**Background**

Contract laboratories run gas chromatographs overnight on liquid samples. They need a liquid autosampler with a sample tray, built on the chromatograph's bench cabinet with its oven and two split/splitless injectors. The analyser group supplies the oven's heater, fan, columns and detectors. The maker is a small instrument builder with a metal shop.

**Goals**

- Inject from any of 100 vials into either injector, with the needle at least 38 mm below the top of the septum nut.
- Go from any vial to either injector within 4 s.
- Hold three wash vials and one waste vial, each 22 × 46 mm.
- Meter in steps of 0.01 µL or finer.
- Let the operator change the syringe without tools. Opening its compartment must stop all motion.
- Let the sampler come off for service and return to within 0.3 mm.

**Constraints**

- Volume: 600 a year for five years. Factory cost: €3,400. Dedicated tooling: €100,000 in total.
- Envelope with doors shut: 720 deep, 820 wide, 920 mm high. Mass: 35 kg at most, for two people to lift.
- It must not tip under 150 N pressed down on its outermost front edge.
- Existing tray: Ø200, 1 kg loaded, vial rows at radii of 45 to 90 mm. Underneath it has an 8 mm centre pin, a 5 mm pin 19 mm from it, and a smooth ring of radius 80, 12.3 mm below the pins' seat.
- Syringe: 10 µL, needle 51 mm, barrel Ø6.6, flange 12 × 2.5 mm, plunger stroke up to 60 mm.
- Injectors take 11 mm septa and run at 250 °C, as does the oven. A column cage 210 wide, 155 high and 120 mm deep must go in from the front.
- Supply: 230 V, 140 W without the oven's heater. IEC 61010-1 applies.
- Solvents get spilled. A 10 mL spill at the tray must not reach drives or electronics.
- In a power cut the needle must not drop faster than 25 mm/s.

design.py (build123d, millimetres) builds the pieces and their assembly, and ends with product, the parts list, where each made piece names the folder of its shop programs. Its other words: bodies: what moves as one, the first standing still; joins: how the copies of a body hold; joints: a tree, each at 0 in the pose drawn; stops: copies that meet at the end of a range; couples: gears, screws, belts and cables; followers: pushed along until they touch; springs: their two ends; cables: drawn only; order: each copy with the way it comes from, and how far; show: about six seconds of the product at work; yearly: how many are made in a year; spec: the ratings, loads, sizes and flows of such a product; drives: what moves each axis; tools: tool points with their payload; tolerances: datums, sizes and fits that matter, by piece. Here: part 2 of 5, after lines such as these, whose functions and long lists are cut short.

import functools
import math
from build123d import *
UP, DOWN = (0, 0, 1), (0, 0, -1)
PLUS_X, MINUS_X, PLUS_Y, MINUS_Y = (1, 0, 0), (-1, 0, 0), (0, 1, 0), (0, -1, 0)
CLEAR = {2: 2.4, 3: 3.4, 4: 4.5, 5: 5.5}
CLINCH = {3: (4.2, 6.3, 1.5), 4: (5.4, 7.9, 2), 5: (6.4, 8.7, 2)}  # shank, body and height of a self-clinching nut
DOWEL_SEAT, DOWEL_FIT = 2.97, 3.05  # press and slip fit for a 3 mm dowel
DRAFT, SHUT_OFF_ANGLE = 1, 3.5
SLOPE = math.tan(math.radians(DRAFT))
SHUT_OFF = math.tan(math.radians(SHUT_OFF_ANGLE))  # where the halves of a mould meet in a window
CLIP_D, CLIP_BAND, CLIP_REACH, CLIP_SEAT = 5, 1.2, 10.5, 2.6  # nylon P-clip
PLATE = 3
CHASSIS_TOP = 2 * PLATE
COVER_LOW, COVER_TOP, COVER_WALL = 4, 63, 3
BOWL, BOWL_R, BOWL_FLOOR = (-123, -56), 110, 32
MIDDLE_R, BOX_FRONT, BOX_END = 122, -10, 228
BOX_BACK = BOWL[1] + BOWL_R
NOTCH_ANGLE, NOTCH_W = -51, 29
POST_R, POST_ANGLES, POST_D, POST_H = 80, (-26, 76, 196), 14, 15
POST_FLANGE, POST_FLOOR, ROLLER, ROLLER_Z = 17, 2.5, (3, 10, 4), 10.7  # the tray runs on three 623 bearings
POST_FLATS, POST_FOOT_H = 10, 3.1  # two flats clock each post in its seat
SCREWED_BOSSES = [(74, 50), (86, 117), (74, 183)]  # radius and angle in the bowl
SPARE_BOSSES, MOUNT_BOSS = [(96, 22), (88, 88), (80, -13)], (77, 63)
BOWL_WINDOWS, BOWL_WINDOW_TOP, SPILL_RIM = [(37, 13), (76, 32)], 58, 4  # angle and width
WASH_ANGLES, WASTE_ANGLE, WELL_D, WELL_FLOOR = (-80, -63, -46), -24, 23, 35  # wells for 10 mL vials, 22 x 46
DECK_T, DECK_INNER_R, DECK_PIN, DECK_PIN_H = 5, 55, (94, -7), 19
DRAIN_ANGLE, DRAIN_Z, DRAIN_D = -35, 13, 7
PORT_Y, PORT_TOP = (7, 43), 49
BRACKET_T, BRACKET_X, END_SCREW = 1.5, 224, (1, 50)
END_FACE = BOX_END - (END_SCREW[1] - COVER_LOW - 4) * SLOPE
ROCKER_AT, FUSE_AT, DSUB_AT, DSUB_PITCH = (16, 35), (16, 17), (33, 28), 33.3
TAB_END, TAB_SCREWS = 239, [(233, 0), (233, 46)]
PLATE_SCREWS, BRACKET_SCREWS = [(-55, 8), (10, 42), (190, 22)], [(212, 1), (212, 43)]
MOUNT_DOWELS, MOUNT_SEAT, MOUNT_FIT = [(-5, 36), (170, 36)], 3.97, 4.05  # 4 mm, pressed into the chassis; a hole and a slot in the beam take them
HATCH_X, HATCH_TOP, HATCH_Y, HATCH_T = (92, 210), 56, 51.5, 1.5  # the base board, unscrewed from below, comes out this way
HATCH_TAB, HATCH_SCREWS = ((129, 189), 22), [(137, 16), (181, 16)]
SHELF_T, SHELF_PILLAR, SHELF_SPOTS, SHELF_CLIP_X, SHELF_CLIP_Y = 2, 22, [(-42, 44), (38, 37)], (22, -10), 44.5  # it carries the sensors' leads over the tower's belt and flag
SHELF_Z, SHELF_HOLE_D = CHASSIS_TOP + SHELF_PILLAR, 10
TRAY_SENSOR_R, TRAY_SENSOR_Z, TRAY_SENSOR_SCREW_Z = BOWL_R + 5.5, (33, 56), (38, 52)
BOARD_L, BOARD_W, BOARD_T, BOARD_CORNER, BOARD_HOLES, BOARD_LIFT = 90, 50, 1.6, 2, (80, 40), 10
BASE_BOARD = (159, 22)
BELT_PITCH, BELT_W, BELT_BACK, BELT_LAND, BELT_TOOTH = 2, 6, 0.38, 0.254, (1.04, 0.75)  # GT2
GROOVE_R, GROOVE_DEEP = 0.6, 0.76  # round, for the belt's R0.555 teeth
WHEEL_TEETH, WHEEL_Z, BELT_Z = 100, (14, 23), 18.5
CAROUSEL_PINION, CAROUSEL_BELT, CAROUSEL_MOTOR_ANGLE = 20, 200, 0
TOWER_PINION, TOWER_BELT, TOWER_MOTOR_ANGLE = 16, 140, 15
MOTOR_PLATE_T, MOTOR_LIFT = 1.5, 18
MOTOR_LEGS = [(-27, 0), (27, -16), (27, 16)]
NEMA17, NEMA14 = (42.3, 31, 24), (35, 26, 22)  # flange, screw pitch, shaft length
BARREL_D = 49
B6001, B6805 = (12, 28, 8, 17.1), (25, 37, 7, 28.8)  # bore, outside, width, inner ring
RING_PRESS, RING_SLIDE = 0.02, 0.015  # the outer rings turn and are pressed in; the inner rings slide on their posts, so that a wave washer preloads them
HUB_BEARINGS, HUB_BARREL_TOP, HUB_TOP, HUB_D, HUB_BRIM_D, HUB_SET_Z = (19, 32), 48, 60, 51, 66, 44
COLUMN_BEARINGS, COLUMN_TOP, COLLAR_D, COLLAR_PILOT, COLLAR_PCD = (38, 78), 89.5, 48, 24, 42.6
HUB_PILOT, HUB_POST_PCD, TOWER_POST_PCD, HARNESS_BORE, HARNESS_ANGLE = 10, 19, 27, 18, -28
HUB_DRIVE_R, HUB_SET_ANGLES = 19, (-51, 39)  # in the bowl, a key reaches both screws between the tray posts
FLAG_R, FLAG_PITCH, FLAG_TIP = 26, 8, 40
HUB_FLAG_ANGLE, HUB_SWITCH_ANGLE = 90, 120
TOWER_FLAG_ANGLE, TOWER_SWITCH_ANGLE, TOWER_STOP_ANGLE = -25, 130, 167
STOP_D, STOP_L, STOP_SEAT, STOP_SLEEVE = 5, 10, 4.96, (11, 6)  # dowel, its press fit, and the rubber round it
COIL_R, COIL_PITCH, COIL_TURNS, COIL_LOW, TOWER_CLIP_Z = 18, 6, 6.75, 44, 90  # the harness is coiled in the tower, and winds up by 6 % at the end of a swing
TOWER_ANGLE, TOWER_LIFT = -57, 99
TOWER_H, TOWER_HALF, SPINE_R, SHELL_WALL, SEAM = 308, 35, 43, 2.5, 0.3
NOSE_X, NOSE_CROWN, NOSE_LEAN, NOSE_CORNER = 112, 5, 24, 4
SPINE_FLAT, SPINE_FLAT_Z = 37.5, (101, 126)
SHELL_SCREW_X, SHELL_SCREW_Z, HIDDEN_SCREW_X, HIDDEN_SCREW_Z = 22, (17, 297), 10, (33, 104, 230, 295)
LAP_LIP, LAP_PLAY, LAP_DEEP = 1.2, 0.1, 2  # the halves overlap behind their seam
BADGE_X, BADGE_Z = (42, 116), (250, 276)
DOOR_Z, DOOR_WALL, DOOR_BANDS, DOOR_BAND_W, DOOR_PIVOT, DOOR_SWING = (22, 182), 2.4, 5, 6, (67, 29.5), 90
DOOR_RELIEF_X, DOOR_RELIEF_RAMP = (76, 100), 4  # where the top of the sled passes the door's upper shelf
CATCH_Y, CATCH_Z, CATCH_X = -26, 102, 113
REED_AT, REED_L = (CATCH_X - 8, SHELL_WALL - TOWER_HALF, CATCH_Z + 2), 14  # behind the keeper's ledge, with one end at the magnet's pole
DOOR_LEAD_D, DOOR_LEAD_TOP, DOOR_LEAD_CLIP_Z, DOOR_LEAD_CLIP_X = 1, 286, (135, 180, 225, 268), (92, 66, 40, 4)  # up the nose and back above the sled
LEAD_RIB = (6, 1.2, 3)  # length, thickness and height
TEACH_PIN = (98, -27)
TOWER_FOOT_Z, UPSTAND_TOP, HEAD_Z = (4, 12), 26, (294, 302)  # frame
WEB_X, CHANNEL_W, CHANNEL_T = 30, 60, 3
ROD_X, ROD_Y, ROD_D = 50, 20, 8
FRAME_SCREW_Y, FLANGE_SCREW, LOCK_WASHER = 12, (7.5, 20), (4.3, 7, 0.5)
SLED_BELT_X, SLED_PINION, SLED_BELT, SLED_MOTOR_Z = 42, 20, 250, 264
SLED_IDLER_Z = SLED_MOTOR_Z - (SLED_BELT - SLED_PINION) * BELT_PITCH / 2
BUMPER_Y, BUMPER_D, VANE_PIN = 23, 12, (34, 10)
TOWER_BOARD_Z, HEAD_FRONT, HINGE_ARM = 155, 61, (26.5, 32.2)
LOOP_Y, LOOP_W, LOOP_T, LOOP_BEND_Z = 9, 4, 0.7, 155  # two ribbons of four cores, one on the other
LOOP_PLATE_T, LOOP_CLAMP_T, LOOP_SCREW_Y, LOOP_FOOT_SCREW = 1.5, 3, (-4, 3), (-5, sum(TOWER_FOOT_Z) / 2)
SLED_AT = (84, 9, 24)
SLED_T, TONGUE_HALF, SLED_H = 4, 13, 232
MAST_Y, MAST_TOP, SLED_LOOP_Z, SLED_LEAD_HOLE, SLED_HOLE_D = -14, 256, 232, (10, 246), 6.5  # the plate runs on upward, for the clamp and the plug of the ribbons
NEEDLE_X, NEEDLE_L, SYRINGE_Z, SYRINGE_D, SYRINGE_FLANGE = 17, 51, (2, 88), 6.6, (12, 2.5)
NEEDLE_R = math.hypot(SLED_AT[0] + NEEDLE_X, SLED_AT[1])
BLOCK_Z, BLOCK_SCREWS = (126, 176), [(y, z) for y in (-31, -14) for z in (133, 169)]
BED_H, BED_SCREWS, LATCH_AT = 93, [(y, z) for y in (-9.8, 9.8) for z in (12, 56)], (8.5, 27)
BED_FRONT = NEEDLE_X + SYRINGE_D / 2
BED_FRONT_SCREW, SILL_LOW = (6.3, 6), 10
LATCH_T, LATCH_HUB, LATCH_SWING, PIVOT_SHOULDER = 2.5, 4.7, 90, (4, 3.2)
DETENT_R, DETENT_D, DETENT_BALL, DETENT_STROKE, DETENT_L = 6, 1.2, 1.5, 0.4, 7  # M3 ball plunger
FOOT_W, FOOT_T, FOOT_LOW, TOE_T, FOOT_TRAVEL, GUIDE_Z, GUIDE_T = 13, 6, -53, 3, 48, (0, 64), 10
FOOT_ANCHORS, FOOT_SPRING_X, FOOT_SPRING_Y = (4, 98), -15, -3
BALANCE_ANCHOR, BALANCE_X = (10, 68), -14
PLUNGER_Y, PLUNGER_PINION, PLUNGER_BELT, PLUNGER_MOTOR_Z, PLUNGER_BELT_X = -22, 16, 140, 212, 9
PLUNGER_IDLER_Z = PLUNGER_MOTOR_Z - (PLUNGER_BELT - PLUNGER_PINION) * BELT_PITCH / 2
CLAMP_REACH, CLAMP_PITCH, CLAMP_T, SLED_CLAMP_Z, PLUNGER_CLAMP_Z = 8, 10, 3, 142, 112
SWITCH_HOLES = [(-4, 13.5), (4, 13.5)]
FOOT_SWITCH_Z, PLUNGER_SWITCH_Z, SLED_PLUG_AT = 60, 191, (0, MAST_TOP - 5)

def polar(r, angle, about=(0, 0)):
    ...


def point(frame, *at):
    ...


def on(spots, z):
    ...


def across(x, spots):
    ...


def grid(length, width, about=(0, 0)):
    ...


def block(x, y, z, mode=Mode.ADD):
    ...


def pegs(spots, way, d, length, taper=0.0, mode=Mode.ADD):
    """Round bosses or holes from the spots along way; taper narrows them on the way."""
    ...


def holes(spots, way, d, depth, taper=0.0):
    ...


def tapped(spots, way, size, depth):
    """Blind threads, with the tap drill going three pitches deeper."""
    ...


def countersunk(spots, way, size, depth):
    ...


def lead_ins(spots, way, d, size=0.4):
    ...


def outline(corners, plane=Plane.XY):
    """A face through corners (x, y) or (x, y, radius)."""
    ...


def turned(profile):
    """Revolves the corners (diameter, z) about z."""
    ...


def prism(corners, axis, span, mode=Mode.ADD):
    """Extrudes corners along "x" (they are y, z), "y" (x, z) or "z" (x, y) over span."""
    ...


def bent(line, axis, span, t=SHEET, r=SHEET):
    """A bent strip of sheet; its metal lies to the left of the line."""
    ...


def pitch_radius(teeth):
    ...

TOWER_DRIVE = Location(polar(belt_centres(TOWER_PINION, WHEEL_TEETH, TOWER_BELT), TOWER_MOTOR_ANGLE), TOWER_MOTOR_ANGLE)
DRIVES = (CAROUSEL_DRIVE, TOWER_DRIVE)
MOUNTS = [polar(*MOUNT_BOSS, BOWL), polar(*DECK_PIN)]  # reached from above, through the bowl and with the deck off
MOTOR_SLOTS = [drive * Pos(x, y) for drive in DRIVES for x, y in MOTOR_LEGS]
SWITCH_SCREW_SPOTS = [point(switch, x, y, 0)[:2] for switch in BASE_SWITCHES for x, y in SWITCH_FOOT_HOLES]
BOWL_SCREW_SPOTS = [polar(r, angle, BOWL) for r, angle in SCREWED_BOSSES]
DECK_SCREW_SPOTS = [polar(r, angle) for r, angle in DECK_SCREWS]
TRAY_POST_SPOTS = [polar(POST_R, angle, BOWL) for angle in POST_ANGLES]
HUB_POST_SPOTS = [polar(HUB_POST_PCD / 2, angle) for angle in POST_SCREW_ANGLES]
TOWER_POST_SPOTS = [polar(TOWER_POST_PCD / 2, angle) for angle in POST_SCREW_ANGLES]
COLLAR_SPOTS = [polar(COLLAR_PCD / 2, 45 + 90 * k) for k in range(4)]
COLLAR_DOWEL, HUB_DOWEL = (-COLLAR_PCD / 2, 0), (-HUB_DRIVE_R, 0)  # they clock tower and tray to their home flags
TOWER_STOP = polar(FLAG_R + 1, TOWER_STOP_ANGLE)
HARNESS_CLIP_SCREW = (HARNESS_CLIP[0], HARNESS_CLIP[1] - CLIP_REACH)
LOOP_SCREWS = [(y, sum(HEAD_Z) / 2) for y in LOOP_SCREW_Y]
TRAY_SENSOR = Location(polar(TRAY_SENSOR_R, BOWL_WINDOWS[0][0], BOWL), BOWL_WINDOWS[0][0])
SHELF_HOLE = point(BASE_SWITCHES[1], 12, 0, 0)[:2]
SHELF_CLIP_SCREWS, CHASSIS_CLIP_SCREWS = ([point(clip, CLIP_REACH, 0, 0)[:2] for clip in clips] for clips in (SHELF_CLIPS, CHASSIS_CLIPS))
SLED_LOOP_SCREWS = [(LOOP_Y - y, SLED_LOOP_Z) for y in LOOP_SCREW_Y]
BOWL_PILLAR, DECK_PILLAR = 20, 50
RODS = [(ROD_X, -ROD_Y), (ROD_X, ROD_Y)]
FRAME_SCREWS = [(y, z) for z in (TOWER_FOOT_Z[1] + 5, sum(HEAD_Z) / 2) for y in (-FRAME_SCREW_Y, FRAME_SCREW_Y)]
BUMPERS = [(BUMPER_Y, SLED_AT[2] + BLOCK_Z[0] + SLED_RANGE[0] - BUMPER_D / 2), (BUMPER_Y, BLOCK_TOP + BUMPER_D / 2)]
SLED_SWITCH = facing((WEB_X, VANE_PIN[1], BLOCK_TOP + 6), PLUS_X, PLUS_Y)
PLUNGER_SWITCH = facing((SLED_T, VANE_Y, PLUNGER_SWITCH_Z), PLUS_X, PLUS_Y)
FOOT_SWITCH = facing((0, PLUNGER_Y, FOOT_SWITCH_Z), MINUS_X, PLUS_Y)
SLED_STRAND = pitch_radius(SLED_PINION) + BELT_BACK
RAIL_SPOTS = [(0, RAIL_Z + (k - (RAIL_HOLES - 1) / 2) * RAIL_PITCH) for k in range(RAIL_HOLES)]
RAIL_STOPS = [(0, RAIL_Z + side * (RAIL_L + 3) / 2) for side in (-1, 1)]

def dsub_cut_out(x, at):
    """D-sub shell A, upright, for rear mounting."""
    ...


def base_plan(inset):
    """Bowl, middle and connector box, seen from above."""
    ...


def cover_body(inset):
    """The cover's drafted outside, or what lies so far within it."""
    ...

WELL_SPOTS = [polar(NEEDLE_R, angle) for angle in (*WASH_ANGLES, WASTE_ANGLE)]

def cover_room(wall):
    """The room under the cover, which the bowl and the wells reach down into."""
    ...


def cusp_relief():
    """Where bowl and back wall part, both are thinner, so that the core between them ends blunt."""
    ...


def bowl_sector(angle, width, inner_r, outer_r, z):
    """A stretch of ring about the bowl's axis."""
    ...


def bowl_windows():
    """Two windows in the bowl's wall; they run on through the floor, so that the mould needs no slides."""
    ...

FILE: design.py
def window_corners(span, top, inset=0.0):
    """A window that is open at the cover's lower edge and widens toward it."""
    a, b, low = span[0] + inset, span[1] - inset, COVER_LOW - (not inset)
    flare = (top - low) * SHUT_OFF
    return [(a - flare, low), (b + flare, low), (b, top - inset, 3 - inset), (a, top - inset, 3 - inset)]


def wall_window(axis, wall, span, top):
    """Such a window through the wall at that x or y."""
    low = COVER_LOW - 1
    with BuildPart() as window:
        prism(window_corners(span, top), axis, (wall - 8, wall + 8))
        prism([(wall - 8, low), (wall + (top - low) * SHUT_OFF, low), (wall, top), (wall - 8, top)], "y" if axis == "x" else "x", (span[0] - 8, span[1] + 8), Mode.INTERSECT)
    return window.part


def port_window():
    return wall_window("x", BOX_END, PORT_Y, PORT_TOP)  # for switch and plug


def hatch_window():
    return wall_window("y", BOX_BACK, HATCH_X, HATCH_TOP)


def base_moulding():
    under = BOWL_FLOOR - COVER_WALL
    roof = COVER_TOP - COVER_WALL
    with BuildPart() as cover:
        add(cover_body(0))
        fillet(cover.edges().group_by(Axis.Z)[-1], 1)
        add(cover_room(COVER_WALL), mode=Mode.SUBTRACT)
        add(cusp_relief(), mode=Mode.SUBTRACT)
        holes(on([BOWL], COVER_TOP), DOWN, 2 * (BOWL_R - 3.7), COVER_TOP - BOWL_FLOOR, DRAFT)
        holes(on(WELL_SPOTS, COVER_TOP), DOWN, WELL_D + 1, COVER_TOP - WELL_FLOOR, DRAFT)
        # spill rims round the hub and the windows, and the rings on the floor
        pegs(on([BOWL], BOWL_FLOOR), UP, BARREL_D + 9, SPILL_RIM, DRAFT)
        holes(on([BOWL], BOWL_FLOOR + SPILL_RIM), DOWN, BARREL_D + 3.5, SPILL_RIM + COVER_WALL, DRAFT)
        for angle, width in BOWL_WINDOWS:
            extrude(bowl_sector(angle, width + 6, BOWL_R - 8, BOWL_R - 3, BOWL_FLOOR), SPILL_RIM, dir=UP, taper=DRAFT)
        rings = [polar(r, angle, BOWL) for r, angle in SCREWED_BOSSES + SPARE_BOSSES + [MOUNT_BOSS]]
        pegs(on(rings, BOWL_FLOOR), UP, 12.5, 3, DRAFT)
        holes(on(rings, BOWL_FLOOR + 3), DOWN, 8.5, 3, DRAFT)
        pegs(on(TRAY_POST_SPOTS, BOWL_FLOOR), UP, POST_D + 4, 3, DRAFT)
        with BuildSketch(Plane.XY.offset(BOWL_FLOOR + 3)) as post_seats:
            with Locations(*TRAY_POST_SPOTS):
                Circle((POST_D + 0.5) / 2)
            with Locations(*[Location(spot, angle) for spot, angle in zip(TRAY_POST_SPOTS, POST_ANGLES)]):
                Rectangle(POST_FLATS + 0.35, 2 * POST_D, mode=Mode.INTERSECT)
        extrude(post_seats.sketch, 3, dir=DOWN, taper=DRAFT, mode=Mode.SUBTRACT)
        # screw bosses underneath
        pegs(on(TRAY_POST_SPOTS, under), DOWN, 6, 4, DRAFT)
        holes(on(TRAY_POST_SPOTS, BOWL_FLOOR), DOWN, 2.3, COVER_WALL + 4)
        pegs(on(BOWL_SCREW_SPOTS, under), DOWN, 7.4, under - CHASSIS_TOP - BOWL_PILLAR, DRAFT)
        holes(on(BOWL_SCREW_SPOTS, BOWL_FLOOR), DOWN, 3.8, 8)
        pegs(on(DECK_SCREW_SPOTS, roof), DOWN, 7.4, roof - CHASSIS_TOP - DECK_PILLAR, DRAFT)
        holes(on(DECK_SCREW_SPOTS, COVER_TOP), DOWN, 3.8, 8)
        pegs([(0, 0, COVER_TOP)], UP, BARREL_D + 7, SPILL_RIM, DRAFT)  # spill rim round the column
        holes([(0, 0, COVER_TOP + SPILL_RIM)], DOWN, BARREL_D + 2.3, SPILL_RIM + COVER_WALL, DRAFT)
        # two tubes lead the mount screws down to the chassis
        for spot, root in zip(MOUNTS, (under, roof)):
            pegs(on([spot], root), DOWN, 12.5, root - CHASSIS_TOP - 5, DRAFT / 2)
            holes(on([spot], root), DOWN, 8, root - CHASSIS_TOP, -DRAFT / 2)
            holes(on([spot], root), UP, 8, COVER_WALL)
        add(bowl_windows(), mode=Mode.SUBTRACT)
        # finger notch in the rim
        notch = Plane(polar(BOWL_R - 8, NOTCH_ANGLE, BOWL), x_dir=polar(1, NOTCH_ANGLE + 90), z_dir=polar(1, NOTCH_ANGLE))
        half = NOTCH_W / 2
        extrude(outline([(-half - 1, COVER_TOP + 1), (-half + 1, BOWL_FLOOR + 1, 3), (half - 1, BOWL_FLOOR + 1, 3), (half + 1, COVER_TOP + 1)], notch), 10, mode=Mode.SUBTRACT)
        add(port_window(), mode=Mode.SUBTRACT)
        add(hatch_window(), mode=Mode.SUBTRACT)
    return cover.part


def make_base_cover():
    with BuildPart() as cover:
        add(base_moulding())
        countersunk([(END_FACE, *END_SCREW)], MINUS_X, 3, 5)
        holes([(*polar(MIDDLE_R + 1, DRAIN_ANGLE), DRAIN_Z)], (*polar(-1, DRAIN_ANGLE), 0), DRAIN_D, 6)  # way out for a waste tube, which is not fitted; the waste well holds a vial
    return cover.part


def make_hatch():
    with BuildPart() as hatch:
        prism(window_corners(HATCH_X, HATCH_TOP, 0.6), "y", (HATCH_Y, HATCH_Y + HATCH_T))
        holes([(x, HATCH_Y, z) for x, z in HATCH_SCREWS], PLUS_Y, CLEAR[3] + 0.4, HATCH_T)
    return hatch.part


def harness_slot(length):
    with BuildSketch() as slot:
        with Locations(Location(polar(length / 2 - 4, HARNESS_ANGLE), HARNESS_ANGLE)):
            SlotOverall(length, 8)
    return slot.sketch


def make_chassis():
    shafts = [point(drive, 0, 0, 0)[:2] for drive in DRIVES]
    (x0, x1), tab_top = HATCH_TAB
    root = HATCH_Y - 2 * PLATE - 1
    with BuildPart() as chassis:
        extrude(base_plan(COVER_WALL + 0.6), PLATE, dir=UP)
        block((x0 - 4, x1 + 4), (root, BOX_BACK), (0, PLATE), Mode.SUBTRACT)
        bent([(root - 1, 0), (HATCH_Y, 0), (HATCH_Y, tab_top - PLATE)], "x", (x0, x1), PLATE, PLATE)
        holes([(x, HATCH_Y, z - PLATE) for x, z in HATCH_SCREWS], MINUS_Y, 3, PLATE)
        extrude(harness_slot(66), PLATE, mode=Mode.SUBTRACT)
        holes(on(shafts, 0), UP, 12, PLATE)
        holes(on([BOWL], 0), UP, HUB_PILOT, PLATE)
        with BuildSketch():
            with Locations(*MOTOR_SLOTS):
                SlotOverall(7, CLEAR[3])  # each motor slides on its pillars to tighten the belt, from below
        extrude(amount=PLATE, mode=Mode.SUBTRACT)
        holes(on(PLATE_SCREWS, 0), UP, CLINCH[4][0], PLATE)
        holes(on(MOUNTS, 0), UP, CLEAR[4] + 0.5, PLATE)
        holes(on(MOUNT_DOWELS, 0), UP, MOUNT_SEAT, PLATE)
        posts = [(BOWL[0] + x, BOWL[1] + y) for x, y in HUB_POST_SPOTS]
        countersunk(on(posts + BOWL_SCREW_SPOTS + DECK_SCREW_SPOTS + SHELF_SPOTS + grid(*BOARD_HOLES, BASE_BOARD), 0), UP, 3, PLATE)
        countersunk(on(TOWER_POST_SPOTS + BRACKET_SCREWS, 0), UP, 3, PLATE)
        countersunk(on([HARNESS_CLIP_SCREW], 0), UP, 4, PLATE)
        holes(on(SWITCH_SCREW_SPOTS, 0), UP, 3, PLATE)
        holes(on(CHASSIS_CLIP_SCREWS, 0), UP, 4, PLATE)
        holes(on([TOWER_STOP], 0), UP, STOP_SEAT, PLATE)
    return chassis.part


def make_mounting_plate():
    with BuildPart() as plate:
        prism([(-95, -22, 4), (-30, -22, 4), (-15, 0, 4), (50, 0, 4), (70, -22, 4), (110, -22, 4), (118, -5, 4), (161, -5), (161, -8, 1), (TAB_END, -8, 4), (TAB_END, 52, 4), (-95, 52, 4)], "z", (0, PLATE))
        holes(on(MOUNTS + MOUNT_DOWELS, 0), UP, CLEAR[4] + 0.5, PLATE)
        countersunk(on(TAB_SCREWS, PLATE), DOWN, 4, PLATE)
        countersunk(on(PLATE_SCREWS, 0), UP, 4, PLATE)
        with BuildSketch():  # a driver reaches the screws of the tower's motor and of the board
            with Locations(*MOTOR_SLOTS[len(MOTOR_LEGS):]):
                SlotOverall(12, 8)
            with Locations(*grid(*BOARD_HOLES, BASE_BOARD)):
                Circle(3.75)
        extrude(amount=PLATE, mode=Mode.SUBTRACT)
        holes(on([point(TOWER_DRIVE, 0, 0, 0)[:2]], 0), UP, 12, PLATE)
        holes(on(SWITCH_SCREW_SPOTS[2:], 0), UP, CLEAR[4], PLATE)  # room for the tips of three screws and of the stop
        holes(on([TOWER_STOP, CHASSIS_CLIP_SCREWS[0]], 0), UP, STOP_D + 1, PLATE)
    return plate.part


def make_deck():
    with BuildPart() as deck:
        with BuildSketch():
            Circle(MIDDLE_R)
            Circle(DECK_INNER_R, mode=Mode.SUBTRACT)
            with Locations((-45, 0)):
                Rectangle(200, 200, align=(Align.MIN, Align.MAX), mode=Mode.INTERSECT)
            with Locations(BOWL):
                Circle(BOWL_R - 1, mode=Mode.SUBTRACT)
            with Locations(*[Location(polar(NEEDLE_R - 7, angle), angle) for angle in WASH_ANGLES]):
                SlotOverall(WELL_D + 14, WELL_D, mode=Mode.SUBTRACT)
            with Locations(Location(polar(NEEDLE_R - 9, WASTE_ANGLE), WASTE_ANGLE)):
                SlotOverall(WELL_D + 25, WELL_D + 7, mode=Mode.SUBTRACT)
        extrude(amount=DECK_T)
        countersunk(on(DECK_SCREW_SPOTS, DECK_T), DOWN, 3, DECK_T)
        holes(on([polar(*DECK_PIN)], 0), UP, CLEAR[3], DECK_T)
    return deck.part


def make_deck_pin():
    with BuildPart() as pin:
        turned([(0, 0), (7, 0), (7, 6), (5.5, DECK_PIN_H - 0.5), (4.5, DECK_PIN_H), (0, DECK_PIN_H)])
        tapped([(0, 0, 0)], UP, 3, 8)
    return pin.part


ROLLER_SEAT, ROLLER_SLOT, ROLLER_SLOT_Z = 2.9, ROLLER[2] + 0.5, ROLLER_Z - ROLLER[1] / 2 - 0.5


def make_tray_post():
    """A fork for a roller, whose pin lies along x."""
    with BuildPart() as post:
        turned([(3.2, 0), (POST_D - 1, 0), (POST_D, 0.5), (POST_D, POST_FOOT_H), (POST_FLANGE, POST_FOOT_H), (POST_FLANGE, 4), (POST_D, 5), (POST_D, POST_H - 1.5), (POST_D - 3, POST_H), (6.5, POST_H), (6.5, POST_FLOOR), (3.2, POST_FLOOR)])
        for side in (-1, 1):
            block((side * POST_FLATS / 2, side * POST_D), (-POST_D, POST_D), (0, POST_FOOT_H), Mode.SUBTRACT)
        block((-ROLLER_SLOT / 2, ROLLER_SLOT / 2), (-POST_D, POST_D), (ROLLER_SLOT_Z, POST_H), Mode.SUBTRACT)
        holes([(-POST_D / 2, 0, ROLLER_Z)], PLUS_X, ROLLER_SEAT, POST_D)
    return post.part


def make_connector_bracket():
    with BuildPart() as bracket:
        bent([(BRACKET_X - 18, 0), (BRACKET_X, 0), (BRACKET_X, 50)], "y", (-6, 50), BRACKET_T, BRACKET_T)
        holes(on(BRACKET_SCREWS, 0), UP, CLINCH[3][0], BRACKET_T)
        y, z = ROCKER_AT[0], ROCKER_AT[1] - CHASSIS_TOP
        block((BRACKET_X - 2, BRACKET_X), (y - 6.5, y + 6.5), (z - 9.6, z + 9.6), Mode.SUBTRACT)  # rocker cut-out 19.2 x 13
        holes([(BRACKET_X, FUSE_AT[0], FUSE_AT[1] - CHASSIS_TOP)], MINUS_X, 10.2, 2)
        dsub_cut_out(BRACKET_X, (DSUB_AT[0], DSUB_AT[1] - CHASSIS_TOP))
        holes([(BRACKET_X, END_SCREW[0], END_SCREW[1] - CHASSIS_TOP)], MINUS_X, CLINCH[3][0], 2)
    return bracket.part


def make_lead_shelf():
    """Roofs the tower's belt and flag behind the column. The sensors' leads are clipped on it, and its tab holds the tray sensor in the bowl's window."""
    t, back, end, root = SHELF_T, BOX_BACK - 5, SHELF_SPOTS[1][0] + 5, 2 * SHELF_T + 1
    with BuildPart() as tab:
        bent([(0, TRAY_SENSOR_Z[1] - SHELF_Z), (0, 0), (root, 0)], "y", (-5, 5), t, t)
        holes([(0, 0, z - SHELF_Z) for z in TRAY_SENSOR_SCREW_Z], PLUS_X, CLEAR[3], t)
    near, far, corner = (tuple((TRAY_SENSOR * Pos(x, y)).position)[:2] for x, y in ((root, -5), (14, -5), (root, 36)))
    with BuildPart() as shelf:
        prism([near, far, (0, 18), (end, 18, 3), (end, back, 3), (corner[0], back, 3), corner], "z", (0, t))
        holes([(0, 0, 0)], UP, BARREL_D + 5, t)
        add(TRAY_SENSOR * tab.part)
        holes(on(SHELF_SPOTS, 0), UP, CLEAR[3], t)
        holes(on(SHELF_CLIP_SCREWS, 0), UP, 4, t)
        holes(on([SHELF_HOLE], 0), UP, SHELF_HOLE_D, t)  # the home switch's lead and plug pass here
    return shelf.part


def make_motor_plate():
    with BuildPart() as plate:
        prism([(-34, -7, 3), (-21, -21, 3), (34, -21, 3), (34, 21, 3), (-21, 21, 3), (-34, 7, 3)], "z", (0, MOTOR_PLATE_T))
        holes([(0, 0, 0)], UP, 22.2, MOTOR_PLATE_T)  # NEMA 17 pilot and screws
        holes(on(grid(NEMA17[1], NEMA17[1]) + MOTOR_LEGS, 0), UP, CLEAR[3], MOTOR_PLATE_T)
    return plate.part


def make_home_flag():
    with BuildPart() as flag:
        prism([(FLAG_R - 3.5, -7.5, 1), (FLAG_R + 4, -7.5, 1), (FLAG_R + 5.5, -2), (FLAG_TIP, -2), (FLAG_TIP, 2), (FLAG_R + 5.5, 2), (FLAG_R + 4, 7.5, 1), (FLAG_R - 3.5, 7.5, 1)], "z", (-1, 0))
        holes(on(FLAG_SPOTS, 0), DOWN, CLEAR[3], 1)
    return flag.part


FLAG_SPOTS = [(FLAG_R, -FLAG_PITCH / 2), (FLAG_R, FLAG_PITCH / 2)]
WHEEL_OD = round(2 * (pitch_radius(WHEEL_TEETH) - BELT_LAND), 2)


def pulley_section(teeth):
    """The section of GT2 pulley stock."""
    r = pitch_radius(teeth) - BELT_LAND
    with BuildSketch() as stock:
        Circle(r)
        with PolarLocations(r - GROOVE_DEEP + GROOVE_R, teeth):
            Circle(GROOVE_R, mode=Mode.SUBTRACT)
    return stock.sketch


def barrel(bore, seat_z, top, skirt, skirt_top, flag_angle, belt_angle):
    """A turning barrel with its belt wheel; both bearings go in from the top."""
    low, high = WHEEL_Z
    with BuildPart() as part:
        extrude(Location((0, 0, low), belt_angle) * pulley_section(WHEEL_TEETH), high - low, dir=UP)
        holes([(0, 0, low)], UP, BARREL_D - 1, high - low)
        turned([(skirt, low), (BARREL_D, low), (BARREL_D, top - 0.5), (BARREL_D - 1, top), (bore + 1, top), (bore, top - 0.5), (bore, seat_z), (bore - 3, seat_z), (bore - 3, skirt_top), (skirt, skirt_top)])
        tapped([point(Rot(0, 0, flag_angle), x, y, low) for x, y in FLAG_SPOTS], UP, 3, 6)
    return part.part


def make_hub_barrel():
    with BuildPart() as part:
        add(barrel(B6001[1] - RING_PRESS, HUB_BEARINGS[0], HUB_BARREL_TOP, 30, HUB_BEARINGS[0] - 2.5, HUB_FLAG_ANGLE, CAROUSEL_MOTOR_ANGLE))
        for angle in HUB_SET_ANGLES:
            holes([(0, 0, HUB_SET_Z)], (*polar(1, angle), 0), 3, BARREL_D)
        holes(on([HUB_DOWEL], HUB_BARREL_TOP), DOWN, DOWEL_SEAT, 6)
    return part.part


def make_column():
    with BuildPart() as part:
        add(barrel(B6805[1] - RING_PRESS, COLUMN_BEARINGS[0], COLUMN_TOP, 39, COLUMN_BEARINGS[0] - 3, TOWER_FLAG_ANGLE, TOWER_MOTOR_ANGLE))
        tapped([point(Rot(0, 0, TOWER_ANGLE), x, y, COLUMN_TOP) for x, y in COLLAR_SPOTS], DOWN, 3, 9.5)
        holes([point(Rot(0, 0, TOWER_ANGLE), *COLLAR_DOWEL, COLUMN_TOP)], DOWN, DOWEL_FIT, 5.5)
    return part.part


def spacer(bearing, levels):
    """Tube between the outer rings of two bearings."""
    d, h = bearing[1] - 0.1, levels[1] - levels[0] - bearing[2]
    with BuildPart() as tube:
        turned([(d - 2.9, 0), (d - 0.6, 0), (d, 0.3), (d, h - 0.3), (d - 0.6, h), (d - 2.9, h)])
    return tube.part


def make_hub_spacer():
    return spacer(B6001, HUB_BEARINGS)


def make_column_spacer():
    return spacer(B6805, COLUMN_BEARINGS)


WAVE, WAVE_FREE = 2, 4.5  # the preload springs, as fitted and free; they take up 1 mm either way
HUB_CLIP_Z, COLUMN_CLIP_Z = HUB_BEARINGS[1] + B6001[2] + WAVE, COLUMN_BEARINGS[1] + B6805[2] + WAVE
TOWER_POST_TOP = COLUMN_CLIP_Z + 4


def make_hub_post():
    seat, clip, low, pilot, d = HUB_BEARINGS[0], HUB_CLIP_Z, CHASSIS_TOP, HUB_PILOT - 0.05, B6001[0] - RING_SLIDE
    with BuildPart() as post:
        turned([(0, low - 2.5), (pilot - 0.8, low - 2.5), (pilot, low - 2.1), (pilot, low), (26, low), (26, low + 9), (15, low + 9), (15, seat), (d, seat), (d, clip), (11.5, clip), (11.5, clip + 1.1), (d, clip + 1.1), (d, clip + 3), (11, clip + 3.5), (0, clip + 3.5)])  # DIN 471 groove
        holes(on(HUB_POST_SPOTS, low), UP, 3, 9)
    return post.part


def make_tower_post():
    seat, clip, low, top, d = COLUMN_BEARINGS[0], COLUMN_CLIP_Z, CHASSIS_TOP, TOWER_POST_TOP, B6805[0] - RING_SLIDE
    with BuildPart() as post:
        turned([(HARNESS_BORE, low), (36, low), (36, seat - 5), (28, seat - 5), (28, seat), (d, seat), (d, clip), (23.9, clip), (23.9, clip + 1.3), (d, clip + 1.3), (d, top - 0.5), (24, top), (HARNESS_BORE + 2, top), (HARNESS_BORE, top - 1)])  # DIN 471 groove
        tapped(on(TOWER_POST_SPOTS, low), UP, 3, 8)
        extrude(Pos(0, 0, low) * harness_slot(40), 8, dir=UP, mode=Mode.SUBTRACT)
    return post.part


def make_hub_cap():
    """The tray sits on this cap: a centre hole locates it and a second hole drives it. Its brim, with a drip groove, sheds liquid outside the spill rim."""
    low, neck = HUB_BEARINGS[1] + B6001[2], HUB_BARREL_TOP + 0.3
    d = B6001[1] - 0.05
    with BuildPart() as cap:
        turned([(25, low), (d - 0.8, low), (d, low + 0.4), (d, neck), (HUB_BRIM_D - 6, neck), (HUB_BRIM_D - 6, neck + 1), (HUB_BRIM_D - 2, neck + 1), (HUB_BRIM_D - 2, neck), (HUB_BRIM_D, neck), (HUB_BRIM_D, neck + 2), (HUB_D, neck + 3.5), (HUB_D, HUB_TOP - 1), (HUB_D - 2, HUB_TOP), (0, HUB_TOP), (0, low + 7), (25, low + 7)])
        holes([(0, 0, HUB_TOP)], DOWN, 8, 8)
        holes([(HUB_DRIVE_R, 0, HUB_TOP)], DOWN, 5, 6)
        holes(on([HUB_DOWEL], neck), UP, DOWEL_FIT + 0.05, 6)
    return cap.part


COLLAR_LOW, COLLAR_BORE = COLUMN_BEARINGS[1] + B6805[2], 20
COLLAR_STEP = COLLAR_LOW + 11


def make_collar():
    """Seats on the upper bearing's outer ring, clear of the column's rim."""
    low, top, flange = COLLAR_LOW, TOWER_LIFT + TOWER_FOOT_Z[0], COLUMN_TOP + 0.4
    d, pilot = B6805[1] - 0.05, COLLAR_PILOT - 0.05
    with BuildPart() as collar:
        turned([(34, low), (d - 0.8, low), (d, low + 0.4), (d, flange), (COLLAR_D, flange), (COLLAR_D, top - 0.5), (COLLAR_D - 1, top), (pilot, top), (pilot, top + 2.5), (COLLAR_PILOT - 1, top + 3), (COLLAR_BORE, top + 3), (COLLAR_BORE, COLLAR_STEP), (34, COLLAR_STEP)])
        holes(on(COLLAR_SPOTS, top), DOWN, CLEAR[3], top - COLUMN_TOP)
        holes(on([COLLAR_DOWEL], top), DOWN, DOWEL_SEAT, top - COLUMN_TOP)
    return collar.part


def make_drive_board():
    """Two-axis stepper controller: one in the connector box, one in the tower."""
    with BuildPart() as board:
        with BuildSketch():
            RectangleRounded(BOARD_L, BOARD_W, BOARD_CORNER)
        extrude(amount=BOARD_T)
        holes(on(grid(*BOARD_HOLES), 0), UP, 3.2, BOARD_T)
    return board.part


# ---------------------------------------------------------------- tower

LEAN = NOSE_LEAN / TOWER_H
DOOR_JAMB = NOSE_X - 4.5
DOOR_DRAFT = 0.6
DOOR_SLOPE = math.tan(math.radians(DOOR_DRAFT))
FLANGE_Y = CHANNEL_W / 2


def behind_jamb(gap, span):
    """All that lies behind the leaning edge on which the door closes."""
    with BuildPart() as behind:
        prism([(0, -TOWER_H), (DOOR_JAMB + gap - NOSE_LEAN, -TOWER_H), (DOOR_JAMB + gap + NOSE_LEAN, TOWER_H), (0, TOWER_H)], "y", span)
    return behind.part


def nose_body(inset, flare=0.0):
    """The flat-sided body with its crowned nose, which leans forward; flare is the draft of its sides."""
    half, corner, tip = TOWER_HALF - inset, NOSE_X - inset, NOSE_X + NOSE_CROWN - inset
    rear = half + corner * math.tan(math.radians(flare))
    with BuildSketch() as plan:
        with BuildLine():
            Polyline((corner, -half), (0, -rear), (0, rear), (corner, half))
            for side in (-1, 1):
                TangentArc((tip, 0), (corner, side * half), tangent=(-0.04, side))
        make_face()
        fillet([v for v in plan.vertices() if abs(v.X - corner) < 0.01], NOSE_CORNER - inset)
    return Solid.extrude(plan.sketch.face(), Vector(NOSE_LEAN, 0, TOWER_H))


def shell_body(side, inset):
    """One half of the tower's outside (side -1 or 1), or what lies so far within it."""
    seam, far = (SEAM if not inset else -1) * side, (SPINE_R + 2) * side
    low, high, flat = inset, TOWER_H - inset, -SPINE_FLAT + inset
    with BuildPart() as body:
        add(nose_body(inset))
        pegs([(0, 0, 0)], UP, 2 * (SPINE_R - inset), TOWER_H)
        prism([(seam, low + seam * side * SLOPE), (far, low + far * side * SLOPE), (far, high - far * side * SLOPE), (seam, high - seam * side * SLOPE)], "x", (-60, 150), Mode.INTERSECT)
        relief = outline([(flat, -1), (flat, SPINE_FLAT_Z[0] + inset / 8), (flat - 8, SPINE_FLAT_Z[1] + 8), (-60, SPINE_FLAT_Z[1] + 8), (-60, -1)], Plane.XZ.offset(2 * side))
        add(Solid.extrude(relief, Vector(40 * SLOPE, 40 * side, 0)), mode=Mode.SUBTRACT)
    return body.part


def floor_openings():
    """For the collar and the sled; both widen toward the seam."""
    with BuildPart() as openings:
        pegs([(0, 0, -3)], UP, COLLAR_D + 2, 8)
        prism([(60, -23, 3), (110, -22, 3), (112, 0), (110, 27, 3), (72, 32), (60, 32), (58, 0)], "z", (-3, 6))
        prism([(-40, 0), (0, -40 * SHUT_OFF), (40, 0), (40, 6), (-40, 6)], "x", (-60, 150), Mode.INTERSECT)
    return openings.part


def shell(side):
    """What both halves share: wall, door opening, and the openings underneath."""
    with BuildPart() as half:
        add(shell_body(side, 0))
        fillet([e for e in half.faces().sort_by(Axis.Z)[-1].edges() if abs(e.center().Y) > 1], 1.5)
        add(shell_body(side, SHELL_WALL), mode=Mode.SUBTRACT)
        add(floor_openings(), mode=Mode.SUBTRACT)
        with BuildPart(mode=Mode.SUBTRACT):
            low, high = DOOR_Z
            flare = 50 * DOOR_SLOPE
            prism([(0, low), (50 * side, low - flare), (50 * side, high + flare), (0, high)], "x", (DOOR_PIVOT[0] - 6.7, 150))  # the open door rests against this edge
            if side < 0:
                add(behind_jamb(0, (-60, 1)), mode=Mode.SUBTRACT)
    return half.part


def lap(inset):
    """What lies so far within the outline of the seam, on its left."""
    with BuildPart() as room:
        extrude(shell_body(1, inset).intersect(Plane.XZ.offset(-SEAM)).face(), LAP_DEEP + 2 * SEAM, dir=MINUS_Y)
    return room.part


def screw_wells():
    """For the heads of the two screws that show."""
    with BuildPart() as wells:
        pegs([(SHELL_SCREW_X, -FLANGE_Y - 2, z) for z in SHELL_SCREW_Z], MINUS_Y, 6.4, 10, -DRAFT)
    return wells.part


def lead_clips():
    """Pairs of ribs on the left wall; both leads of the door switch lie between them, one on the other, and are glued there."""
    (length, t, high), wall = LEAD_RIB, SHELL_WALL - TOWER_HALF
    places = [Location((REED_AT[0], z), 90) for z in DOOR_LEAD_CLIP_Z] + [Location((x, DOOR_LEAD_TOP)) for x in DOOR_LEAD_CLIP_X]
    with BuildPart() as ribs:
        for place in places:
            depth = min(wall, -math.sqrt(max((SPINE_R - SHELL_WALL) ** 2 - place.position.X**2, 0)))
            with BuildSketch(Plane.XZ.offset(1 - depth)) as pair:
                with Locations(place):
                    with GridLocations(0, DOOR_LEAD_D + t, 1, 2):
                        Rectangle(length, t)
            extrude(pair.sketch, high + 1, dir=PLUS_Y, taper=DRAFT)
    return ribs.part


def left_moulding():
    inner = TOWER_HALF - SHELL_WALL
    screws = [(SHELL_SCREW_X, -FLANGE_Y, z) for z in SHELL_SCREW_Z]
    with BuildPart() as bosses:  # they bear on the frame
        pegs(screws, MINUS_Y, 9.6, 10, -DRAFT)
        add(shell_body(-1, 0.5), mode=Mode.INTERSECT)
    with BuildPart() as half:
        add(shell(-1))
        add(lap(LAP_LIP), mode=Mode.SUBTRACT)  # rebate for the other half's tongue
        add(bosses.part)
        add(lead_clips())
        add(screw_wells(), mode=Mode.SUBTRACT)
        holes(screws, MINUS_Y, 3.8, 2)
        prism([(x, z, 1) for x, z in ((BADGE_X[0], BADGE_Z[0]), (BADGE_X[1], BADGE_Z[0]), (BADGE_X[1], BADGE_Z[1]), (BADGE_X[0], BADGE_Z[1]))], "y", (-TOWER_HALF - 1, -TOWER_HALF + 0.4), Mode.SUBTRACT)  # badge recess
        # ledge for the keeper of the door magnet
        with BuildSketch(Plane.XZ.offset(inner + 0.5)):
            with Locations((CATCH_X - 4.4, CATCH_Z)):
                Rectangle(2.6, 10)
        extrude(amount=-11, taper=DRAFT)
    return half.part


def make_left_shell():
    with BuildPart() as half:
        add(left_moulding())
        holes([(*TEACH_PIN, -1)], UP, CLEAR[3], 6)
    return half.part

def hinge_lugs():
    """Two forked ribs, which steady the hinge rod right above and below the door."""
    (px, py), fork = DOOR_PIVOT, 1.65
    with BuildPart() as lugs:
        with BuildSketch(Plane.XZ.offset(SHELL_WALL - TOWER_HALF - 0.5)):
            with Locations((px + 2, DOOR_Z[0] - 1.5), (px + 2, DOOR_Z[1] + 1.5)):
                Rectangle(14, 1.8)
        extrude(amount=5, taper=DRAFT)
        prism([(px - fork - 0.1, py - 3), (px + fork + 0.1, py - 3), (px + fork, py + fork, 1.5), (px - fork, py + fork, 1.5)], "z", (0, TOWER_H), Mode.SUBTRACT)
    return lugs.part


def make_right_shell():
    wall = shell(1)
    with BuildPart() as tongue:
        extrude([face for face in wall.faces().filter_by(Plane.XZ) if abs(face.center().Y - SEAM) < 0.01], LAP_DEEP + 2 * SEAM, dir=MINUS_Y)
        add(lap(LAP_LIP + LAP_PLAY), mode=Mode.INTERSECT)
    with BuildPart() as half:
        add(wall)
        add(tongue.part)
        add(hinge_lugs())
        screws = [(HIDDEN_SCREW_X, FLANGE_Y, z) for z in HIDDEN_SCREW_Z]  # screwed from inside
        pegs(screws, PLUS_Y, 5.8, 10.3, -DRAFT)
        holes(screws, PLUS_Y, 2.3, 9)
    return half.part


def door_body(inset, proud=0.0):
    """The door's outside, or what lies so far within it; it tapers toward the nose for the mould. Its bands stand proud."""
    low, high, rear = DOOR_Z[0] + 0.3 + inset, DOOR_Z[1] - 0.3 - inset, DOOR_PIVOT[0] - 4
    fall = 80 * DOOR_SLOPE
    with BuildPart() as body:
        add(nose_body(inset - proud, DOOR_DRAFT))
        prism([(rear - bool(inset), low), (rear + 80, low + fall), (rear + 80, high - fall), (rear - bool(inset), high)], "y", (-50, 50), Mode.INTERSECT)
    return body.part


def door_trim():
    """The left edge closes on the jamb; on the right, top and bottom remain as shelves for the hinge rod."""
    low, high = DOOR_Z
    with BuildPart() as trim:
        add(behind_jamb(0.05, (-80, 0)))
        for front, span in ((NOSE_X, (low - 40, low + 6)), (NOSE_X + 11, (high - 6, high + 40))):
            prism([(0, -1), (front + 1, -1), (front - 1, 26.2), (0, 26.2 + front * DOOR_SLOPE)], "z", span)
    return trim.part


def door_relief():
    """Ahead of the hinge eye the upper shelf steps back to the line of the rod."""
    (start, end), ramp, py, high = DOOR_RELIEF_X, DOOR_RELIEF_RAMP, DOOR_PIVOT[1], DOOR_Z[1]
    with BuildPart() as relief:
        prism([(start - ramp, py - ramp), (end + ramp, py - ramp), (end, py, 3), (start, py, 3)], "z", (high - 6, high + 40))
        draft(relief.faces().filter_by(Plane.XY, reverse=True), Plane.XY.offset(high - DOOR_WALL), -DRAFT)
    return relief.part


def door_moulding():
    low, high = DOOR_Z
    pitch, (px, py) = (high - low) / (DOOR_BANDS + 1), DOOR_PIVOT
    with BuildPart() as bands:
        for k in range(DOOR_BANDS + 2):  # the first and the last are the rims
            z, rear, front = low + k * pitch, DOOR_BAND_W / 2 + 35 * DOOR_SLOPE, DOOR_BAND_W / 2 - 35 * DOOR_SLOPE
            prism([(px - 2, z - rear), (px + 68, z - front), (px + 68, z + front), (px - 2, z + rear)], "y", (-50, 50))
        add(door_body(0, 0.6), mode=Mode.INTERSECT)
    with BuildPart() as door:
        add(door_body(0))
        add(bands.part)
        add(door_body(DOOR_WALL), mode=Mode.SUBTRACT)
        add(door_trim(), mode=Mode.SUBTRACT)
        add(door_relief(), mode=Mode.SUBTRACT)
        prism([(px - 5, py + 1.5), (px - 0.5, py + 3.4), (px - 0.5, py + 9), (px - 5, py + 9)], "z", (0, high + 1), Mode.SUBTRACT)
        prism([(px - 5, py - 0.6), (px - 1.5, py - 3.6), (px - 5, py - 3.6)], "z", (0, high + 1), Mode.SUBTRACT)
        # finger tab, and the boss for the catch magnet
        z0, z1 = low + 2 * pitch, low + 4 * pitch
        prism([(DOOR_JAMB + 0.05 + z0 * LEAN, z0), (DOOR_JAMB + 2 + z0 * LEAN, z0), (DOOR_JAMB + 2 + z1 * LEAN, z1), (DOOR_JAMB + 0.05 + z1 * LEAN, z1)], "y", (-TOWER_HALF - 3, -TOWER_HALF + 1))
        pegs([(CATCH_X + 7.5, CATCH_Y, CATCH_Z)], MINUS_X, 9.4, 10, DRAFT)
        holes([(CATCH_X - 2.5, CATCH_Y, CATCH_Z)], PLUS_X, 6.15, 7.5, DOOR_DRAFT)
    return door.part


def make_door():
    with BuildPart() as door:
        add(door_moulding())
        holes(on([DOOR_PIVOT], 0), UP, 3.2, DOOR_Z[1])
    return door.part


def make_teach_pin():
    with BuildPart() as pin:  # M3 stud
        turned([(0, -9), (2, -9), (3, -8), (3, -5), (5, -5), (5, 0), (2.2, 0), (2.2, 1.2), (3, 1.2), (3, 6.1), (2.2, 6.5), (0, 6.5)])
    return pin.part


def rod_holes(span):
    """Seats for the guide rods with their set screws, and for the door's hinge rod."""
    holes(on(RODS, span[0]), UP, ROD_D, span[1] - span[0])
    lead_ins(on(RODS, span[1]), DOWN, ROD_D)
    lead_ins(on(RODS, span[0]), UP, ROD_D)
    for x, y in RODS:
        holes([(x, y, sum(span) / 2)], (0, y, 0), 3, 12)
    holes(on([DOOR_PIVOT], span[0]), UP, DOWEL_FIT, span[1] - span[0])


def make_tower_foot():
    low, high = TOWER_FOOT_Z
    web, inside = WEB_X - CHANNEL_T, FLANGE_Y - CHANNEL_T - 0.05
    arm = [(web - 8, inside - 7, 3.2), (1, inside - 7, 1), (1, inside, 1), (14, inside), (web, inside - 0.6, 1)]
    with BuildPart() as foot:
        prism([(-26, -FLANGE_Y, 18), (HEAD_FRONT, -FLANGE_Y, 4), (HEAD_FRONT, HINGE_ARM[0], 3.2), (71, HINGE_ARM[0], 2), (71, HINGE_ARM[1], 2), (62, HINGE_ARM[1]), (56, FLANGE_Y), (-26, FLANGE_Y, 18)], "z", (low, high))
        prism(arm + [(x, -y, *radius) for x, y, *radius in arm[::-1]], "z", (high, UPSTAND_TOP))  # the frame's web and both its flanges are screwed to this
        for side in (-1, 1):
            holes([(FLANGE_SCREW[0], side * inside, FLANGE_SCREW[1])], (0, -side, 0), 4, 7)
        holes([(0, 0, low)], UP, COLLAR_PILOT, high - low)
        lead_ins([(0, 0, low)], UP, COLLAR_PILOT)
        holes(on(COLLAR_SPOTS, low), UP, CLEAR[3], high - low)
        holes(on([COLLAR_DOWEL], low), UP, DOWEL_FIT, high - low)
        rod_holes(TOWER_FOOT_Z)
        holes(across(web, FRAME_SCREWS[:2]), MINUS_X, 4, 8)
        tapped(across(HEAD_FRONT, [LOOP_FOOT_SCREW]), MINUS_X, 3, 7)
    return foot.part


def make_head_plate():
    with BuildPart() as head:
        prism([(WEB_X, -FLANGE_Y), (HEAD_FRONT, -FLANGE_Y, 4), (HEAD_FRONT, HINGE_ARM[0], 3.2), (72, HINGE_ARM[0], 1), (72, HINGE_ARM[1], 1), (62, HINGE_ARM[1]), (56, FLANGE_Y), (WEB_X, FLANGE_Y)], "z", HEAD_Z)
        rod_holes(HEAD_Z)
        tapped(across(WEB_X, FRAME_SCREWS[2:]), PLUS_X, 4, 8.5)
        holes([(*DOOR_PIVOT, sum(HEAD_Z) / 2)], PLUS_X, 3, 6)  # set screw for the hinge rod
        holes([(HEAD_FRONT, SLED_AT[1] + BALANCE_ANCHOR[0], sum(HEAD_Z) / 2)], MINUS_X, 3, HEAD_FRONT - ROD_X)
        tapped(across(HEAD_FRONT, LOOP_SCREWS), MINUS_X, 3, 7)
    return head.part


def make_loop_plate():
    """Spans from the head plate to the tower's foot, and is screwed to both; the fixed leg of the sled's loop rolls on it."""
    low, high, left, right = *HEAD_Z, LOOP_Y - 2.7, LOOP_Y + 5
    toe, sole, instep = LOOP_FOOT_SCREW[0] - 5, TOWER_FOOT_Z[0] - 0.5, TOWER_FOOT_Z[1] + 1
    with BuildPart() as plate:
        prism([
            (left, instep, 4), (toe, instep, 1), (toe, sole, 1), (right, sole, 2), (right, high - 2, 1), (left + 0.3, high - 2), (left + 0.3, high),
            (LOOP_SCREW_Y[0] - 4, high, 1), (LOOP_SCREW_Y[0] - 4, low - 1, 1), (left, low - 1, 4),
        ], "x", (0, LOOP_PLATE_T))
        holes(across(0, LOOP_SCREWS), PLUS_X, CLEAR[3], LOOP_PLATE_T)
        with BuildSketch(Plane.YZ):
            with Locations(LOOP_FOOT_SCREW):
                SlotOverall(CLEAR[3] + 1.2, CLEAR[3], rotation=90)
        extrude(amount=LOOP_PLATE_T, mode=Mode.SUBTRACT)
    return plate.part


def make_loop_clamp():
    """Its groove squeezes both ribbons: one clamp on the loop plate, and one on the back of the sled."""
    with BuildPart() as clamp:
        block((0, LOOP_CLAMP_T), (LOOP_SCREW_Y[0] - 4, LOOP_Y + 4), HEAD_Z)
        block((0, 2 * LOOP_T - 0.1), (LOOP_Y - LOOP_W / 2 - 0.3, LOOP_Y + LOOP_W / 2 + 0.3), HEAD_Z, Mode.SUBTRACT)
        holes(across(0, LOOP_SCREWS), PLUS_X, CLEAR[3], LOOP_CLAMP_T)
    return clamp.part


def make_frame():
    """Channel 60 x 30 x 3: the sled motor and the board lie in it."""
    low, high = TOWER_FOOT_Z[1], HEAD_Z[1]
    with BuildPart() as frame:
        block((0, WEB_X), (-FLANGE_Y, FLANGE_Y), (low, high))
        block((0, WEB_X - CHANNEL_T), (-FLANGE_Y + CHANNEL_T, FLANGE_Y - CHANNEL_T), (low, high), Mode.SUBTRACT)
        with BuildSketch(Plane.YZ.offset(WEB_X)):
            with Locations((0, SLED_MOTOR_Z)):  # NEMA 17 pilot
                Circle(11.1)
            with Locations((0, SLED_IDLER_Z)):  # the idler slides to tighten the belt; its screw is reached through the open door
                SlotOverall(7.5, CLEAR[4], rotation=90)
        extrude(amount=-CHANNEL_T, mode=Mode.SUBTRACT)
        holes(across(WEB_X, grid(NEMA17[1], NEMA17[1], (0, SLED_MOTOR_Z))), MINUS_X, CLEAR[3], CHANNEL_T)
        holes(across(WEB_X, FRAME_SCREWS), MINUS_X, CLEAR[4], CHANNEL_T)
        holes([(WEB_X, 0, TOWER_CLIP_Z + CLIP_REACH)], MINUS_X, 4, CHANNEL_T)
        holes([(FLANGE_SCREW[0], -FLANGE_Y, FLANGE_SCREW[1])], PLUS_Y, CLEAR[4], CHANNEL_W)
        holes(across(WEB_X, BUMPERS) + [point(SLED_SWITCH, x, y, 0) for x, y in SWITCH_HOLES], MINUS_X, 3, CHANNEL_T)
        countersunk(across(WEB_X, grid(*BOARD_HOLES[::-1], (0, TOWER_BOARD_Z))), MINUS_X, 3, CHANNEL_T)
        holes([(SHELL_SCREW_X, -FLANGE_Y, z) for z in SHELL_SCREW_Z], PLUS_Y, 3, CHANNEL_T)
        holes([(HIDDEN_SCREW_X, -FLANGE_Y, z) for z in HIDDEN_SCREW_Z], PLUS_Y, 8, CHANNEL_T)  # way in for the driver
        holes([(HIDDEN_SCREW_X, FLANGE_Y, z) for z in HIDDEN_SCREW_Z], MINUS_Y, CLEAR[3], CHANNEL_T)
    return frame.part


# ---------------------------------------------------------------- sled

def make_sled_block():
    """Carries the bushes and takes the belt; its origin is on the tower's axis."""
    front, h = SLED_AT[0], BLOCK_Z[1] - BLOCK_Z[0]
    with BuildPart() as carrier:
        prism([(41, -29, 8), (front, -29, 2), (front, 0, 2), (58, 0, 5.2), (58, 29, 6), (31, 29, 2), (31, SLED_STRAND), (50, SLED_STRAND, 4.2), (50, -11, 4.2), (41, -11, 4)], "z", (0, h))
        prism([(60, -24, 5.2), (75, -24, 5.2), (75, -3, 5.2), (60, -3, 5.2)], "z", (0, h), Mode.SUBTRACT)
        holes(on(RODS, 0), UP, 12, h)
        lead_ins(on(RODS, 0), UP, 12)
        lead_ins(on(RODS, h), DOWN, 12)
        holes(on([VANE_PIN], h), DOWN, DOWEL_SEAT, 7.5)
        holes([(front, SLED_AT[1] + y, z - BLOCK_Z[0]) for y, z in BLOCK_SCREWS], MINUS_X, 3, 12)
        tapped([(SLED_BELT_X - CLAMP_REACH, SLED_STRAND, SLED_CLAMP_Z - BLOCK_Z[0] + dz * CLAMP_PITCH / 2) for dz in (-1, 1)], PLUS_Y, 3, 6)
    return carrier.part


def make_sled_plate():
    left, wide, right = PLUNGER_Y - 7, PLUNGER_Y - NEMA14[0] / 2, 17
    with BuildPart() as plate:
        prism([(-TONGUE_HALF, 0, 2), (TONGUE_HALF, 0, 2), (TONGUE_HALF, 108, 3), (right, 114, 3), (right, MAST_TOP, 2), (MAST_Y, MAST_TOP, 2), (MAST_Y, SLED_H, 3), (wide, SLED_H, 3), (wide, BLOCK_Z[0], 3), (left, BLOCK_Z[0] - 10, 4), (left, 41, 2), (-TONGUE_HALF, 41, 4)], "x", (0, SLED_T))
        with BuildSketch(Plane.YZ):
            with Locations((PLUNGER_Y, PLUNGER_MOTOR_Z)):  # NEMA 14, in slots to tighten the belt
                SlotOverall(25, 22.4, rotation=90)
                with GridLocations(NEMA14[1], NEMA14[1], 2, 2):
                    SlotOverall(6, CLEAR[3], rotation=90)
        extrude(amount=SLED_T, mode=Mode.SUBTRACT)
        holes(across(0, BED_SCREWS), PLUS_X, CLEAR[3], SLED_T)
        countersunk(across(SLED_T, BLOCK_SCREWS), MINUS_X, 3, SLED_T)
        holes(across(0, RAIL_SPOTS), PLUS_X, 2, SLED_T)
        switches = [point(switch, x, y, 0)[1:] for switch in (PLUNGER_SWITCH, FOOT_SWITCH) for x, y in SWITCH_HOLES]
        holes(across(0, switches + SLED_LOOP_SCREWS + [(PLUNGER_Y, PLUNGER_IDLER_Z), BALANCE_ANCHOR, SLED_PLUG_AT, BED_FRONT_SCREW]), PLUS_X, 3, SLED_T)
        holes(across(0, [SLED_LEAD_HOLE]), PLUS_X, SLED_HOLE_D, SLED_T)
        holes(across(0, RAIL_STOPS), PLUS_X, DOWEL_SEAT, SLED_T)
    return plate.part


def make_syringe_bed():
    """Takes a 10 uL syringe: barrel 6.6, flange 12 x 2.5. The latch meets the sill when it is shut and when it is open."""
    top, half, sill = SYRINGE_Z[1], SYRINGE_D / 2 + 0.05, BED_FRONT + LATCH_T
    with BuildPart() as bed:
        block((SLED_T, BED_FRONT), (-TONGUE_HALF, TONGUE_HALF), (0, BED_H))
        block((BED_FRONT, sill), (-TONGUE_HALF, TONGUE_HALF), (SILL_LOW, LATCH_AT[1] - LATCH_HUB))
        holes(across(BED_FRONT, [LATCH_AT]), PLUS_X, 2 * LATCH_HUB + 0.6, LATCH_T)
        block((NEEDLE_X - SYRINGE_D / 2, sill), (-half, half), (0, BED_H), Mode.SUBTRACT)
        block((NEEDLE_X - SYRINGE_FLANGE[0] / 2 - 0.2, BED_FRONT), (-TONGUE_HALF, TONGUE_HALF), (top - SYRINGE_FLANGE[1], top + 0.1), Mode.SUBTRACT)
        for side in (-1, 1):  # finger reliefs to take the barrel out
            block((NEEDLE_X - 1, BED_FRONT), (0, side * TONGUE_HALF), (48, 70), Mode.SUBTRACT)
        tapped(across(SLED_T, BED_SCREWS), PLUS_X, 3, 7)
        holes(across(SLED_T, [BED_FRONT_SCREW]), PLUS_X, CLEAR[3], BED_FRONT - SLED_T)
        tapped(across(BED_FRONT, [LATCH_AT]), MINUS_X, 3, 7)
        holes([(SLED_T, LATCH_AT[0], LATCH_AT[1] + DETENT_R)], PLUS_X, 3, BED_FRONT - SLED_T)
    return bed.part


def make_latch():
    """Turns across the barrel under a wave washer; a sprung ball clicks into it at both stops."""
    with BuildPart() as latch:
        prism([(-14, -LATCH_HUB, 1), (LATCH_HUB, -LATCH_HUB, LATCH_HUB), (LATCH_HUB, 10.5, 1), (-14, 1.5, 1)], "z", (0, LATCH_T))
        holes([(0, 0, 0)], UP, PIVOT_SHOULDER[0] + 0.2, LATCH_T)
        holes(on([polar(DETENT_R, 90 + turn) for turn in (0, LATCH_SWING)], 0), UP, DETENT_D, 1.2)
    return latch.part


def make_foot_guide():
    half = FOOT_W / 2 + 0.1
    with BuildPart() as guide:
        block((-GUIDE_T, 0), (-TONGUE_HALF, TONGUE_HALF), GUIDE_Z)
        block((-FOOT_T - 0.2, 0), (-half, half), GUIDE_Z, Mode.SUBTRACT)
        holes(across(0, BED_SCREWS), MINUS_X, CLEAR[3], GUIDE_T)
        holes([(-GUIDE_T, FOOT_SPRING_Y, FOOT_ANCHORS[0])], PLUS_X, 3, 5)
    return guide.part


def make_foot_bar():
    """Slides in the guide; its head is the lower stop, its finger the vane of the vial switch, and its tail takes the spring."""
    half, low, head, tail = FOOT_W / 2, FOOT_LOW + TOE_T, GUIDE_Z[1], FOOT_ANCHORS[1] + 4
    with BuildPart() as bar:
        prism([(-half, low), (half, low), (half, tail, 2), (-half, tail, 2), (-half, head + 9, 4.2), (PLUNGER_Y - 1.5, head + 9, 2), (PLUNGER_Y - 1.5, FOOT_SWITCH_Z - 4), (PLUNGER_Y + 1.5, FOOT_SWITCH_Z - 4), (PLUNGER_Y + 1.5, head, 2.2), (-half - 3.5, head), (-half - 3.5, head + 3.2, 1.55), (-half, head + 3.2, 1.55)], "x", (-FOOT_T - 0.1, -0.1))
        holes([(0, FOOT_SPRING_Y, FOOT_ANCHORS[1])], MINUS_X, 3, FOOT_T + 1)
        tapped([(-FOOT_T / 2 - 0.1, 0, low)], UP, 3, 8)
    return bar.part


def make_needle_foot():
    """Rests on a vial's cap or on the hot septum nut, and leads the needle in through a cone."""
    half = FOOT_W / 2
    with BuildPart() as foot:
        prism([(-FOOT_T - 1.5, -half, 1), (NEEDLE_X + half, -half, half - 0.5), (NEEDLE_X + half, half, half - 0.5), (-FOOT_T - 1.5, half, 1)], "z", (0, TOE_T))
        block((0, 4), (-half, half), (TOE_T, TOE_T + 2))  # heel, which keeps it square to the bar
        countersunk([(-FOOT_T / 2 - 0.1, 0, 0)], UP, 3, TOE_T)
        holes([(NEEDLE_X, 0, 0)], UP, 1, TOE_T)
        lead_ins([(NEEDLE_X, 0, TOE_T)], DOWN, 1, 1.8)
    return foot.part
